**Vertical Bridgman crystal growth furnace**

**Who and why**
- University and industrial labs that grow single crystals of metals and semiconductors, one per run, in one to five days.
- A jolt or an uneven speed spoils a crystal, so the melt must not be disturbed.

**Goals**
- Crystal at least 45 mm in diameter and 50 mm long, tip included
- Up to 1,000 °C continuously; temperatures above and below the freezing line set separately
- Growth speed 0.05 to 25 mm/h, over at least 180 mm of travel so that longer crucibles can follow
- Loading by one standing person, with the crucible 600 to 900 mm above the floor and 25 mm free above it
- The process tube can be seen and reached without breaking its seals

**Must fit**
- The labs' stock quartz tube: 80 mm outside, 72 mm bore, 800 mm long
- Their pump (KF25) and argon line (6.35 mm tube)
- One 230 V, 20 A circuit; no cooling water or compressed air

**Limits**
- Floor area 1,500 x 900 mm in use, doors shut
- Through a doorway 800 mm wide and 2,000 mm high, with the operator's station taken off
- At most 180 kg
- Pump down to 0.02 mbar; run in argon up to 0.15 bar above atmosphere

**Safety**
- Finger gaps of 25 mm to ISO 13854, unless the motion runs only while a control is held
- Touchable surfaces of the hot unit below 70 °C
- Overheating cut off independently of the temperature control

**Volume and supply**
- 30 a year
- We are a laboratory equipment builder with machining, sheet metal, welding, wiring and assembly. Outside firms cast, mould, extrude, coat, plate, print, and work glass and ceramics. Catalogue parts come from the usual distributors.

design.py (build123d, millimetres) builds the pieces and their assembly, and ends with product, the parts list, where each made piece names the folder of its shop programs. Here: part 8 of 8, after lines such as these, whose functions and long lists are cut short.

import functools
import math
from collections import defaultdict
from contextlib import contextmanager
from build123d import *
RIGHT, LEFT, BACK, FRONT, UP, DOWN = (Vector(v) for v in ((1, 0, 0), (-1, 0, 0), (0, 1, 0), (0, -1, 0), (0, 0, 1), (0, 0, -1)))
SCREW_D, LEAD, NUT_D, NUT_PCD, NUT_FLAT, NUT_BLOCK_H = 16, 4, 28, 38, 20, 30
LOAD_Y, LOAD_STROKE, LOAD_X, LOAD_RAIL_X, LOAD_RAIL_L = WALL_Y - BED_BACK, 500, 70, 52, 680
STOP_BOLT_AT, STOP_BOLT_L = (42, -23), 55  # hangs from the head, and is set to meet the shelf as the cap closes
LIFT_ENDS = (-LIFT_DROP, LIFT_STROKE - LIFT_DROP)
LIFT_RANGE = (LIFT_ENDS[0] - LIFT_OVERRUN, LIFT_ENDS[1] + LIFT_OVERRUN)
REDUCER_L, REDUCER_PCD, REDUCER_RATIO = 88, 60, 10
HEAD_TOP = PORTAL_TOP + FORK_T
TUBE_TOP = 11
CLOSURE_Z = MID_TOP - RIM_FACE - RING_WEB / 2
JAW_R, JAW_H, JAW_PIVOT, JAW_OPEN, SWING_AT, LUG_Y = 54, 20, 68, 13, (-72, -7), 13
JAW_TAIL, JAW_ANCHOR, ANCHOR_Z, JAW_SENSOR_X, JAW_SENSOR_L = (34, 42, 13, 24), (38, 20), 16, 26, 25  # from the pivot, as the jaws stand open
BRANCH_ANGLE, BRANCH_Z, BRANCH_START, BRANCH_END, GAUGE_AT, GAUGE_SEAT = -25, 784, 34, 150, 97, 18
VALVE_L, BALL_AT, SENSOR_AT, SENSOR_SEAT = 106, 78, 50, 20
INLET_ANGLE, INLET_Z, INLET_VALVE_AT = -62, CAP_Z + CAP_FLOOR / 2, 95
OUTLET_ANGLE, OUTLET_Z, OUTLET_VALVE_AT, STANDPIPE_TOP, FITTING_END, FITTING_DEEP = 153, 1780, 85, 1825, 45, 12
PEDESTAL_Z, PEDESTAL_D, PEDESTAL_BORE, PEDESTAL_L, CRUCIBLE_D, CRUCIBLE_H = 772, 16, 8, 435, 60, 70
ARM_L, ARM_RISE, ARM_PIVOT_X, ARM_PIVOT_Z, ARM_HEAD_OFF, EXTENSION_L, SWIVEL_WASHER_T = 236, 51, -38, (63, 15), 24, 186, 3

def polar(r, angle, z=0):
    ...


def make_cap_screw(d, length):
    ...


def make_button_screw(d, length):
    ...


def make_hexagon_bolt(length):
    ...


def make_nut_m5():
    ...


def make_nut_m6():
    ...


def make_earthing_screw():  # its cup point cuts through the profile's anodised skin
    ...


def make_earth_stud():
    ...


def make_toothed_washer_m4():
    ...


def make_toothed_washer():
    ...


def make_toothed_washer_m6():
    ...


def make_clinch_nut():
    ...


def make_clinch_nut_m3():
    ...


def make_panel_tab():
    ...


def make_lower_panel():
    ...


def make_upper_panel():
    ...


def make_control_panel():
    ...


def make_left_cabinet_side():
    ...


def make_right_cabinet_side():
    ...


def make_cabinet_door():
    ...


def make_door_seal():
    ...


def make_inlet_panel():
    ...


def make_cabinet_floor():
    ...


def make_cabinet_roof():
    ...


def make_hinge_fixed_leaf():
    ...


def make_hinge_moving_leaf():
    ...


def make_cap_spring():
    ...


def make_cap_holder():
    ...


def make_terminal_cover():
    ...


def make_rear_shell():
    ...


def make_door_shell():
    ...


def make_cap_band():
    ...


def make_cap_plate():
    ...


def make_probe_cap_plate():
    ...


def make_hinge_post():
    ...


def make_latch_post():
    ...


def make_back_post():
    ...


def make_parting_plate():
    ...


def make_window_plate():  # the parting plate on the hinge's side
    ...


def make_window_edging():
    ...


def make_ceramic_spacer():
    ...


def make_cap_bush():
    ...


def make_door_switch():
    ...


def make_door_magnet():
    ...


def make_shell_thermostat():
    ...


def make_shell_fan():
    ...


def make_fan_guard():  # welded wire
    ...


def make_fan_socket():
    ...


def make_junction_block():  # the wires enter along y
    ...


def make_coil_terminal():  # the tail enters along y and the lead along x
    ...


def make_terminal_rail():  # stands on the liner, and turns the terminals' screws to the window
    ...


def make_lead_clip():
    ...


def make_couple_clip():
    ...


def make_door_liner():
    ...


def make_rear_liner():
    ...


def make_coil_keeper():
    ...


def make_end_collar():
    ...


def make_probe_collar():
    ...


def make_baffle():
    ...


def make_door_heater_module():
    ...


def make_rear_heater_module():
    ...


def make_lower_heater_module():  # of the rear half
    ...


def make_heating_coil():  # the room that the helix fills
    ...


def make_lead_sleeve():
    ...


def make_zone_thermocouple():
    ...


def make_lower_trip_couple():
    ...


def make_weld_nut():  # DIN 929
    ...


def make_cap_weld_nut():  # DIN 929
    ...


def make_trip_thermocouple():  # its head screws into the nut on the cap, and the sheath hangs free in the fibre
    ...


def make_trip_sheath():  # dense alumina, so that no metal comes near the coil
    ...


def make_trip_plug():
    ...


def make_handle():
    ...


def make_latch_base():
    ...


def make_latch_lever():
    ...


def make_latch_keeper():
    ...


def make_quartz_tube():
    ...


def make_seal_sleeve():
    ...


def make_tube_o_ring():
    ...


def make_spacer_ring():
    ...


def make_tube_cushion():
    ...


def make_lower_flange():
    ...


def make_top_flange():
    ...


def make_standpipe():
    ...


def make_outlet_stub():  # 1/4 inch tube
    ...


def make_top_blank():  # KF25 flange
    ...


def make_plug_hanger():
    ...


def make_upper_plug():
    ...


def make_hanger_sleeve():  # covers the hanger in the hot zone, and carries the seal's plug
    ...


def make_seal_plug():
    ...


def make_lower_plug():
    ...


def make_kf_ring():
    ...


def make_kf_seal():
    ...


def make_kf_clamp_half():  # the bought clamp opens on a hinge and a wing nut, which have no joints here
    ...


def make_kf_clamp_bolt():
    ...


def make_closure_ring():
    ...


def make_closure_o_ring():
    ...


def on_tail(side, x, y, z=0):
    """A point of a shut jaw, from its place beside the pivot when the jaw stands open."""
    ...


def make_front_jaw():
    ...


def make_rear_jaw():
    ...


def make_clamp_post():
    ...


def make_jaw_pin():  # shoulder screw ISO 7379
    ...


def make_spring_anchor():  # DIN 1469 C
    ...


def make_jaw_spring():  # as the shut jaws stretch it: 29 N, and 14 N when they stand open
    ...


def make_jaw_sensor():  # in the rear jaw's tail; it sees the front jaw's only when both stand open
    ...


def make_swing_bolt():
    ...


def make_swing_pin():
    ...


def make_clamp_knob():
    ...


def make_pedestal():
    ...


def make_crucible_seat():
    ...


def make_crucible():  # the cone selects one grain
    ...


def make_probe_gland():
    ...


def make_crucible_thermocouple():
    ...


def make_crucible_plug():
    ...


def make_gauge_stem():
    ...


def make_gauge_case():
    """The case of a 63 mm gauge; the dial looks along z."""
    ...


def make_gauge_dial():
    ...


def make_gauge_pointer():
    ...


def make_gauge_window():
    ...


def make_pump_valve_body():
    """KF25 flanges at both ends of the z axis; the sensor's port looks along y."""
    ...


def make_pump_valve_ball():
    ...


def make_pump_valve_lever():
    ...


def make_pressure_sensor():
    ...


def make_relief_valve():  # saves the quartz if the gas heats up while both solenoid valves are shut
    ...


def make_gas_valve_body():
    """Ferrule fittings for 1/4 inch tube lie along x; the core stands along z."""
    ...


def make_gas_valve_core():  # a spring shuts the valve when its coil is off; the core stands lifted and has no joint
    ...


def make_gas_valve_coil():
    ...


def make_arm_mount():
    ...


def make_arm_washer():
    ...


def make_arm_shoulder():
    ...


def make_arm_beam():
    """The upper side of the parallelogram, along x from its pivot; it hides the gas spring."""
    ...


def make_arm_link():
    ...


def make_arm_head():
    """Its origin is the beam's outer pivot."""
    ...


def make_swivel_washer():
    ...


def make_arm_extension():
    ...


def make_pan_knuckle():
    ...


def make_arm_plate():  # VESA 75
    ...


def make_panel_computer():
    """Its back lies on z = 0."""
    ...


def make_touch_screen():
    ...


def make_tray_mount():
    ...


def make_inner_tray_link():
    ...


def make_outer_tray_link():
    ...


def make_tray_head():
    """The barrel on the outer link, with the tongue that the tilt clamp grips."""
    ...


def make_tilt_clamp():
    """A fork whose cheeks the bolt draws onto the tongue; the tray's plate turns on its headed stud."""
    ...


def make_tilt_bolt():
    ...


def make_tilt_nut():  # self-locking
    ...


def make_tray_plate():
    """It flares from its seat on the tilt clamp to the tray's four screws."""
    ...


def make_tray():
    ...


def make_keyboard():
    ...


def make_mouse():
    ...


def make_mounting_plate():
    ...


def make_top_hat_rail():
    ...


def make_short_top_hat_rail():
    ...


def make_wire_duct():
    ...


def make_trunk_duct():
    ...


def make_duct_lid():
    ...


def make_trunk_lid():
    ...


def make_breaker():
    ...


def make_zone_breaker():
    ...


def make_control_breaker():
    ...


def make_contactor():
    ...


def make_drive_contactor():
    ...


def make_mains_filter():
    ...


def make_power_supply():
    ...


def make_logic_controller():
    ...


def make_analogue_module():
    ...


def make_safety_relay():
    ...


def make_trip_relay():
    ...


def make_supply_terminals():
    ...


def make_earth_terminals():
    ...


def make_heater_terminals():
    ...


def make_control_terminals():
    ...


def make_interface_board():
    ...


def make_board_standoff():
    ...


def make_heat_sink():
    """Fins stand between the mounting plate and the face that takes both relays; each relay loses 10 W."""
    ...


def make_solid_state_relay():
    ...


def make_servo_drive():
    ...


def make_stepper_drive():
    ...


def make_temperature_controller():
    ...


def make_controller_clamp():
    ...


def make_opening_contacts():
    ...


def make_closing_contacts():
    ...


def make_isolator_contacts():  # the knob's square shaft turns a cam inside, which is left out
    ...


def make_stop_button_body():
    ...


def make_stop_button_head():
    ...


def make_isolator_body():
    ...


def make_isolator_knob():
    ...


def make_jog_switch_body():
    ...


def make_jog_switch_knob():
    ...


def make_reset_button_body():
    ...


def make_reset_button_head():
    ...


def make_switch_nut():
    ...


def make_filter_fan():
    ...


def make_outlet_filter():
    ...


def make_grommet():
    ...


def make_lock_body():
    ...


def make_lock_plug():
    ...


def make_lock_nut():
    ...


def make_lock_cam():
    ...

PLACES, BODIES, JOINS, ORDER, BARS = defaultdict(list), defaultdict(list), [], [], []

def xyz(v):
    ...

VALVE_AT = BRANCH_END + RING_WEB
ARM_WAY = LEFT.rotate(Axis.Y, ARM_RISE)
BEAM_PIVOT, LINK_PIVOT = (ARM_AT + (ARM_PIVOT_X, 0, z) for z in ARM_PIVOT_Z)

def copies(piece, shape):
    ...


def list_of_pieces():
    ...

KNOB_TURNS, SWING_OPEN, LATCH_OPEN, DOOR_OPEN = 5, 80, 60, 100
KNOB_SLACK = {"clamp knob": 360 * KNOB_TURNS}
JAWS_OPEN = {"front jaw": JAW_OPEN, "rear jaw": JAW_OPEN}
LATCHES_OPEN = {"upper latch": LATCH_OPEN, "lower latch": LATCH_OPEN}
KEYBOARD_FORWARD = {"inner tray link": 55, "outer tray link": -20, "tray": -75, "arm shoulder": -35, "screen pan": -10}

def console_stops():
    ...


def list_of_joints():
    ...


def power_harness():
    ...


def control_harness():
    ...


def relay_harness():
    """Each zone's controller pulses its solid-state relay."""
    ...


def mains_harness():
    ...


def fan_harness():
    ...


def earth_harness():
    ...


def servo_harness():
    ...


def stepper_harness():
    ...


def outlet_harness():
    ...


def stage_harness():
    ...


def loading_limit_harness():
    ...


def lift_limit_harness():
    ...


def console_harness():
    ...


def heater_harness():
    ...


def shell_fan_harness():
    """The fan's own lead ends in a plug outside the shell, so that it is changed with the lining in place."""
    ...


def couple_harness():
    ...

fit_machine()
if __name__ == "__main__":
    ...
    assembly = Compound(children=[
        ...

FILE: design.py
        *copies("Relief valve", make_relief_valve()),  # Relief valve
        *copies("Cap holder", make_cap_holder()),  # Cap holder
        *copies("Closure ring", make_closure_ring()),  # Closure ring
        *copies("Closure O-ring", make_closure_o_ring()),  # Closure O-ring
        *copies("Seal sleeve", make_seal_sleeve()),  # Seal sleeve
        *copies("Tube O-ring", make_tube_o_ring()),  # Tube O-ring
        *copies("Spacer ring", make_spacer_ring()),  # Spacer ring
        *copies("Lower flange", make_lower_flange()),  # Lower flange
        *copies("Tube cushion", make_tube_cushion()),  # Tube cushion
        *copies("Cap spring", make_cap_spring()),  # Cap spring
        *copies("Cap screw M5x30", make_cap_screw(5, 30)),  # Cap screw M5x30
        *copies("Clamp post", make_clamp_post()),  # Clamp post
        *copies("Rear jaw", make_rear_jaw()),  # Rear jaw
        *copies("Front jaw", make_front_jaw()),  # Front jaw
        *copies("Spring anchor", make_spring_anchor()),  # Spring anchor
        *copies("Jaw pin", make_jaw_pin()),  # Jaw pin
        *copies("Jaw sensor", make_jaw_sensor()),  # Jaw sensor
        *copies("Jaw spring", make_jaw_spring()),  # Jaw spring
        *copies("Swing bolt", make_swing_bolt()),  # Swing bolt
        *copies("Swing pin", make_swing_pin()),  # Swing pin
        *copies("Clamp knob", make_clamp_knob()),  # Clamp knob
        *copies("Button screw M5x10", make_button_screw(5, 10)),  # Button screw M5x10
        *copies("Gauge case", make_gauge_case()),  # Gauge case
        *copies("Gauge dial", make_gauge_dial()),  # Gauge dial
        *copies("Gauge pointer", make_gauge_pointer()),  # Gauge pointer
        *copies("Gauge window", make_gauge_window()),  # Gauge window
        *copies("Gauge stem", make_gauge_stem()),  # Gauge stem
        *copies("KF ring", make_kf_ring()),  # KF ring
        *copies("KF seal", make_kf_seal()),  # KF seal
        *copies("Pump valve ball", make_pump_valve_ball()),  # Pump valve ball
        *copies("Pump valve lever", make_pump_valve_lever()),  # Pump valve lever
        *copies("Pump valve body", make_pump_valve_body()),  # Pump valve body
        *copies("KF clamp half", make_kf_clamp_half()),  # KF clamp half
        *copies("KF clamp bolt", make_kf_clamp_bolt()),  # KF clamp bolt
        *copies("Pressure sensor", make_pressure_sensor()),  # Pressure sensor
        *copies("Gas valve body", make_gas_valve_body()),  # Gas valve body
        *copies("Gas valve core", make_gas_valve_core()),  # Gas valve core
        *copies("Gas valve coil", make_gas_valve_coil()),  # Gas valve coil
        *copies("Rear shell", make_rear_shell()),  # Rear shell
        *copies("Clinch nut", make_clinch_nut()),  # Clinch nut
        *copies("Earth stud", make_earth_stud()),  # Earth stud
        *copies("Toothed washer", make_toothed_washer()),  # Toothed washer
        *copies("Nut M5", make_nut_m5()),  # Nut M5
        *copies("Lead clip", make_lead_clip()),  # Lead clip
        *copies("Couple clip", make_couple_clip()),  # Couple clip
        *copies("Clinch nut M3", make_clinch_nut_m3()),  # Clinch nut M3
        *copies("Fan socket", make_fan_socket()),  # Fan socket
        *copies("Shell fan", make_shell_fan()),  # Shell fan
        *copies("Fan guard", make_fan_guard()),  # Fan guard
        *copies("Cap screw M3x30", make_cap_screw(3, 30)),  # Cap screw M3x30
        *copies("Junction block", make_junction_block()),  # Junction block
        *copies("Hinge post", make_hinge_post()),  # Hinge post
        *copies("Latch post", make_latch_post()),  # Latch post
        *copies("Back post", make_back_post()),  # Back post
        *copies("Probe cap plate", make_probe_cap_plate()),  # Probe cap plate
        *copies("Cap band", make_cap_band()),  # Cap band
        *copies("Cap bush", make_cap_bush()),  # Cap bush
        *copies("Cap plate", make_cap_plate()),  # Cap plate
        *copies("Latch keeper", make_latch_keeper()),  # Latch keeper
        *copies("Ceramic spacer", make_ceramic_spacer()),  # Ceramic spacer
        *copies("Rear liner", make_rear_liner()),  # Rear liner
        *copies("Parting plate", make_parting_plate()),  # Parting plate
        *copies("Window plate", make_window_plate()),  # Window plate
        *copies("Terminal rail", make_terminal_rail()),  # Terminal rail
        *copies("Weld nut", make_weld_nut()),  # Weld nut
        *copies("Cap weld nut", make_cap_weld_nut()),  # Cap weld nut

        *copies("Coil keeper", make_coil_keeper()),  # Coil keeper
        *copies("Baffle", make_baffle()),  # Baffle
        *copies("Lower heater module", make_lower_heater_module()),  # Lower heater module
        *copies("Rear heater module", make_rear_heater_module()),  # Rear heater module
        *copies("Heating coil", make_heating_coil()),  # Heating coil
        *copies("Lead sleeve", make_lead_sleeve()),  # Lead sleeve
        *copies("Coil terminal", make_coil_terminal()),  # Coil terminal
        *copies("Zone thermocouple", make_zone_thermocouple()),  # Zone thermocouple
        *copies("Lower trip couple", make_lower_trip_couple()),  # Lower trip couple
        *copies("End collar", make_end_collar()),  # End collar
        *copies("Probe collar", make_probe_collar()),  # Probe collar
        *copies("Door switch", make_door_switch()),  # Door switch
        *copies("Door magnet", make_door_magnet()),  # Door magnet
        *copies("Shell thermostat", make_shell_thermostat()),  # Shell thermostat
        *copies("Window edging", make_window_edging()),  # Window edging
        *copies("Button screw M4x12", make_button_screw(4, 12)),  # Button screw M4x12
        *copies("Trip thermocouple", make_trip_thermocouple()),  # Trip thermocouple
        *copies("Trip sheath", make_trip_sheath()),  # Trip sheath
        *copies("Trip plug", make_trip_plug()),  # Trip plug
        *copies("Pedestal", make_pedestal()),  # Pedestal
        *copies("Lower plug", make_lower_plug()),  # Lower plug
        *copies("Crucible seat", make_crucible_seat()),  # Crucible seat
        *copies("Crucible", make_crucible()),  # Crucible
        *copies("Probe gland", make_probe_gland()),  # Probe gland
        *copies("Crucible thermocouple", make_crucible_thermocouple()),  # Crucible thermocouple
        *copies("Crucible plug", make_crucible_plug()),  # Crucible plug
        *copies("Quartz tube", make_quartz_tube()),  # Quartz tube
        *copies("Top flange", make_top_flange()),  # Top flange
        *copies("Standpipe", make_standpipe()),  # Standpipe
        *copies("Outlet stub", make_outlet_stub()),  # Outlet stub
        *copies("Top blank", make_top_blank()),  # Top blank
        *copies("Plug hanger", make_plug_hanger()),  # Plug hanger
        *copies("Upper plug", make_upper_plug()),  # Upper plug
        *copies("Hanger sleeve", make_hanger_sleeve()),  # Hanger sleeve
        *copies("Seal plug", make_seal_plug()),  # Seal plug
        *copies("Door shell", make_door_shell()),  # Door shell
        *copies("Latch base", make_latch_base()),  # Latch base
        *copies("Latch lever", make_latch_lever()),  # Latch lever
        *copies("Handle", make_handle()),  # Handle
        *copies("Door liner", make_door_liner()),  # Door liner
        *copies("Door heater module", make_door_heater_module()),  # Door heater module
        *copies("Hinge fixed leaf", make_hinge_fixed_leaf()),  # Hinge fixed leaf
        *copies("Hinge moving leaf", make_hinge_moving_leaf()),  # Hinge moving leaf
        *copies("Button screw M5x12", make_button_screw(5, 12)),  # Button screw M5x12
        *copies("Panel tab", make_panel_tab()),  # Panel tab
        *copies("Button screw M6x10", make_button_screw(6, 10)),  # Button screw M6x10
        *copies("Lower panel", make_lower_panel()),  # Lower panel
        *copies("Toothed washer M4", make_toothed_washer_m4()),  # Toothed washer M4
        *copies("Button screw M4x6", make_button_screw(4, 6)),  # Button screw M4x6
        *copies("Upper panel", make_upper_panel()),  # Upper panel
        *copies("Control panel", make_control_panel()),  # Control panel
        *copies("Temperature controller", make_temperature_controller()),  # Temperature controller
        *copies("Controller clamp", make_controller_clamp()),  # Controller clamp
        *copies("Stop button body", make_stop_button_body()),  # Stop button body
        *copies("Stop button head", make_stop_button_head()),  # Stop button head
        *copies("Switch nut", make_switch_nut()),  # Switch nut
        *copies("Opening contacts", make_opening_contacts()),  # Opening contacts
        *copies("Jog switch body", make_jog_switch_body()),  # Jog switch body
        *copies("Jog switch knob", make_jog_switch_knob()),  # Jog switch knob
        *copies("Closing contacts", make_closing_contacts()),  # Closing contacts
        *copies("Reset button body", make_reset_button_body()),  # Reset button body
        *copies("Reset button head", make_reset_button_head()),  # Reset button head
        *copies("Isolator body", make_isolator_body()),  # Isolator body
        *copies("Isolator knob", make_isolator_knob()),  # Isolator knob
        *copies("Isolator contacts", make_isolator_contacts()),  # Isolator contacts
        *copies("Arm mount", make_arm_mount()),  # Arm mount
        *copies("Arm washer", make_arm_washer()),  # Arm washer
        *copies("Arm shoulder", make_arm_shoulder()),  # Arm shoulder
        *copies("Arm beam", make_arm_beam()),  # Arm beam
        *copies("Arm link", make_arm_link()),  # Arm link
        *copies("Arm head", make_arm_head()),  # Arm head
        *copies("Swivel washer", make_swivel_washer()),  # Swivel washer
        *copies("Arm extension", make_arm_extension()),  # Arm extension
        *copies("Pan knuckle", make_pan_knuckle()),  # Pan knuckle
        *copies("Arm plate", make_arm_plate()),  # Arm plate
        *copies("Hexagon bolt M6x12", make_hexagon_bolt(12)),  # Hexagon bolt M6x12
        *copies("Hexagon bolt M6x55", make_hexagon_bolt(STOP_BOLT_L)),  # Hexagon bolt M6x55
        *copies("Panel computer", make_panel_computer()),  # Panel computer
        *copies("Touch screen", make_touch_screen()),  # Touch screen
        *copies("Tray mount", make_tray_mount()),  # Tray mount
        *copies("Inner tray link", make_inner_tray_link()),  # Inner tray link
        *copies("Outer tray link", make_outer_tray_link()),  # Outer tray link
        *copies("Tray head", make_tray_head()),  # Tray head
        *copies("Tilt clamp", make_tilt_clamp()),  # Tilt clamp
        *copies("Tilt bolt", make_tilt_bolt()),  # Tilt bolt
        *copies("Tilt nut", make_tilt_nut()),  # Tilt nut
        *copies("Tray plate", make_tray_plate()),  # Tray plate
        *copies("Tray", make_tray()),  # Tray
        *copies("Keyboard", make_keyboard()),  # Keyboard
        *copies("Mouse", make_mouse()),  # Mouse
        *copies("Mounting plate", make_mounting_plate()),  # Mounting plate
        *copies("Grommet", make_grommet()),  # Grommet
        *copies("Board standoff", make_board_standoff()),  # Board standoff
        *copies("Button screw M3x8", make_button_screw(3, 8)),  # Button screw M3x8
        *copies("Top-hat rail", make_top_hat_rail()),  # Top-hat rail
        *copies("Short top-hat rail", make_short_top_hat_rail()),  # Short top-hat rail
        *copies("Wire duct", make_wire_duct()),  # Wire duct
        *copies("Trunk duct", make_trunk_duct()),  # Trunk duct
        *copies("Breaker", make_breaker()),  # Breaker
        *copies("Contactor", make_contactor()),  # Contactor
        *copies("Zone breaker", make_zone_breaker()),  # Zone breaker
        *copies("Control breaker", make_control_breaker()),  # Control breaker
        *copies("Mains filter", make_mains_filter()),  # Mains filter
        *copies("Drive contactor", make_drive_contactor()),  # Drive contactor
        *copies("Power supply", make_power_supply()),  # Power supply
        *copies("Logic controller", make_logic_controller()),  # Logic controller
        *copies("Analogue module", make_analogue_module()),  # Analogue module
        *copies("Safety relay", make_safety_relay()),  # Safety relay
        *copies("Trip relay", make_trip_relay()),  # Trip relay
        *copies("Supply terminals", make_supply_terminals()),  # Supply terminals
        *copies("Earth terminals", make_earth_terminals()),  # Earth terminals
        *copies("Heater terminals", make_heater_terminals()),  # Heater terminals
        *copies("Control terminals", make_control_terminals()),  # Control terminals
        *copies("Heat sink", make_heat_sink()),  # Heat sink
        *copies("Servo drive", make_servo_drive()),  # Servo drive
        *copies("Stepper drive", make_stepper_drive()),  # Stepper drive
        *copies("Solid-state relay", make_solid_state_relay()),  # Solid-state relay
        *copies("Interface board", make_interface_board()),  # Interface board
        *copies("Earthing screw", make_earthing_screw()),  # Earthing screw
        *copies("Nut M6", make_nut_m6()),  # Nut M6
        *copies("Duct lid", make_duct_lid()),  # Duct lid
        *copies("Trunk lid", make_trunk_lid()),  # Trunk lid
        *copies("Terminal cover", make_terminal_cover()),  # Terminal cover
        *copies("Cabinet floor", make_cabinet_floor()),  # Cabinet floor
        *copies("Toothed washer M6", make_toothed_washer_m6()),  # Toothed washer M6
        *copies("Cabinet roof", make_cabinet_roof()),  # Cabinet roof
        *copies("Left cabinet side", make_left_cabinet_side()),  # Left cabinet side
        *copies("Door seal", make_door_seal()),  # Door seal
        *copies("Right cabinet side", make_right_cabinet_side()),  # Right cabinet side
        *copies("Inlet panel", make_inlet_panel()),  # Inlet panel
        *copies("Filter fan", make_filter_fan()),  # Filter fan
        *copies("Cabinet door", make_cabinet_door()),  # Cabinet door
        *copies("Outlet filter", make_outlet_filter()),  # Outlet filter
        *copies("Lock body", make_lock_body()),  # Lock body
        *copies("Lock plug", make_lock_plug()),  # Lock plug
        *copies("Lock nut", make_lock_nut()),  # Lock nut
        *copies("Lock cam", make_lock_cam()),  # Lock cam
    ])

    product = {
        "name": "Vertical Bridgman crystal growth furnace",
        "yearly": 30,
        "pieces": list_of_pieces(),
        "bodies": dict(BODIES),
        "joins": JOINS,
        "joints": list_of_joints(),
        "stops": [
            {"joint": "furnace lift", "at": LIFT_RANGE[0], "between": ["Lift carriage-1", "Lift stop-1"]},
            {"joint": "furnace lift", "at": LIFT_RANGE[1], "between": ["Lift carriage-1", "Lift stop-3"]},
            {"joint": "loading stage", "at": 0, "between": ["Shelf-1", f"Hexagon bolt M6x{STOP_BOLT_L}-1"]},
            {"joint": "loading stage", "at": -LOAD_STROKE, "between": ["Nut block-1", "Loading buffer-1"]},
            {"joint": "front jaw", "at": JAW_OPEN, "between": ["Front jaw-1", "Clamp post-1"]},
            {"joint": "rear jaw", "at": JAW_OPEN, "between": ["Rear jaw-1", "Clamp post-1"]},
            *console_stops(),
        ],
        "springs": [{
            "copy": "Jaw spring-1",
            "from": ["rear jaw", xyz(on_tail(1, *JAW_ANCHOR, CLOSURE_Z + ANCHOR_Z))], "to": ["front jaw", xyz(on_tail(-1, *JAW_ANCHOR, CLOSURE_Z + ANCHOR_Z))]}],
        "loops": [{"between": ["arm link", "arm head"], "at": xyz(LINK_PIVOT + ARM_WAY * ARM_L), "axis": xyz(BACK)}],
        "couples": [
            {"follows": "lift screw", "drive": "furnace lift", "ratio": -360 / LEAD, "between": ["Lift screw-1", "Lift nut-1"], "unit": True},
            {"follows": "servo rotor", "drive": "lift screw", "ratio": REDUCER_RATIO, "between": ["Reducer input-1", "Reducer output-1"], "unit": True},
            {"follows": "loading screw", "drive": "loading stage", "ratio": -360 / LEAD, "between": ["Loading screw-1", "Loading nut-1"], "unit": True},
        ],
        "drives": [
            # 0.16 N m, 0.48 at peak, less 0.035 of drag, through 10:1 and the ball screw at 87 %: the coupling sees 4.3 N m at most.
            # The drive is set to 60 % of rated torque, 800 N, and to 300 rpm, 2 mm/s; the limit sensors also stop it directly.
            {"joint": "furnace lift", "by": ["Servo case-1", "Servo shaft-1"], "rated": 1700, "peak": 6100, "speed": 2, "brake": True},
            # 0.6 N m at 225 rpm through a screw of 35 % efficiency, which locks itself.
            {"joint": "loading stage", "by": ["Stepper case-1", "Stepper shaft-1"], "rated": 300, "peak": 600, "speed": 15, "brake": False},
        ],
        "tools": [{"on": "Crucible-1", "at": [0, 0, PEDESTAL_Z + PEDESTAL_L + CRUCIBLE_H / 2], "payload_kg": 1}],
        # Mains: 230 V, 18.5 A by cord, isolator and breaker C20. Each zone takes 8.7 A by the contactor, a breaker B10 and its solid-state relay.
        # A breaker C4 and the filter feed the cabinet's fan, the 24 V supply and, by the drive contactor, the servo drive, which also lifts the brake.
        # 24 V, 5.8 A of the supply's 7.5: the interface board fuses logic, safety, stepper, console and valves, switches both valves and takes limits and pressure.
        # Each zone's couple goes to its controller; the limiter reads a couple of its own in each zone, the analogue module the crucible's.
        # Safety: either stop button, or the door's switch, drops both contactors and the stepper's supply until the reset is pressed.
        # The logic controller reads that, and the drives' alarms: it takes back both enables and the heat's permit, and gives them only on a new start.
        # The heat's contactor is fed through the shell's thermostat, the safety relay, the limiter, both controllers' alarm relays and that permit.
        # The loading stage is enabled only while the sensor in the clamp sees both jaws open.
        # The shell's fan shares the safety branch's fuse, so that the heat drops with its supply; it carries off the 450 W that pass the fibre.
        # The relays' heat sink stands at the top of the plate, before the outlet filter, and the heater's terminals behind the chain's gland.
        # The leads inside the furnace are laid in each casing before its lining goes in; their harnesses are listed at their last step
        "harnesses": [
            mains_harness(), power_harness(), earth_harness(), fan_harness(), control_harness(), relay_harness(), servo_harness(), stepper_harness(),
            outlet_harness(), stage_harness(), loading_limit_harness(), lift_limit_harness(), console_harness(), heater_harness(), couple_harness(),
            shell_fan_harness()],
        "order": ORDER,
        "show": [
            {"move": {"furnace lift": LIFT_ENDS[1], "tray": -45, "screen pan": -45}, "seconds": 1.5},
            {"move": {"furnace lift": LIFT_ENDS[0]} | KNOB_SLACK | LATCHES_OPEN | KEYBOARD_FORWARD, "seconds": 1},
            {"move": {"swing bolt": SWING_OPEN, "furnace door": DOOR_OPEN}, "seconds": 1},
            {"move": JAWS_OPEN | {"furnace door": 0}, "seconds": 0.8},
            {"move": {"loading stage": -LOAD_STROKE}, "seconds": 1.3},
            {"move": {"loading stage": 0}, "seconds": 1},
        ],
        "spec": {
            "grams": 150000,
            "size": [None, None, 1850],
            "volts": 230,
            "watts": 4000,
            "range_c": [20, 1200],
            "mbar": 0.013,
            "bar": 0.2,
            "hot": {f"Heating coil-{k + 1}": 1250 for k in range(4)},
            "vacuum": [
                "Quartz tube-1", "Lower flange-1", "Top flange-1", "Standpipe-1", "Top blank-1", "Bottom cap-1", "Branch pipe-1",
                "KF weld flange-1", "KF weld flange-2"],
            "wetted": [
                "Crucible-1", "Crucible seat-1", "Pedestal-1", "Pedestal socket-1", "Lower plug-1", "Lower plug-2", "Upper plug-1", "Seal plug-1",
                "Plug hanger-1", "Hanger sleeve-1", "Inlet stub-1", "Outlet stub-1"],
            "meets": ["Ar"],
            "flows": [
                {"of": "argon", "bar": 0.2, "bore": 2.5,
                 "in": xyz(polar(INLET_VALVE_AT + FITTING_END - 3, INLET_ANGLE, INLET_Z)), "out": xyz(polar(OUTLET_VALVE_AT + FITTING_END - 3, OUTLET_ANGLE, OUTLET_Z))},
                {"of": "air", "bar": 1, "bore": 10, "open": {"pump valve": 0}, "shut": {"pump valve": 90},
                 "in": xyz(polar(BRANCH_START + 10, BRANCH_ANGLE, BRANCH_Z)), "out": xyz(polar(VALVE_AT + VALVE_L - 5, BRANCH_ANGLE, BRANCH_Z))},
            ],
            "mates": [
                ["Pump valve body-1", "KF25 flange", xyz(polar(VALVE_AT + VALVE_L, BRANCH_ANGLE, BRANCH_Z)), xyz(polar(1, BRANCH_ANGLE))],
                ["KF weld flange-1", "KF25 flange", xyz(polar(BRANCH_END, BRANCH_ANGLE, BRANCH_Z)), xyz(polar(1, BRANCH_ANGLE))],
                ["KF weld flange-2", "KF25 flange", [0, 0, STANDPIPE_TOP], xyz(UP)],
                ["Quartz tube-1", "tube 80", [0, 0, HEAD_TOP + TUBE_TOP], xyz(UP)],
                ["Arm plate-1", "VESA 75"],
            ],
        },
    }
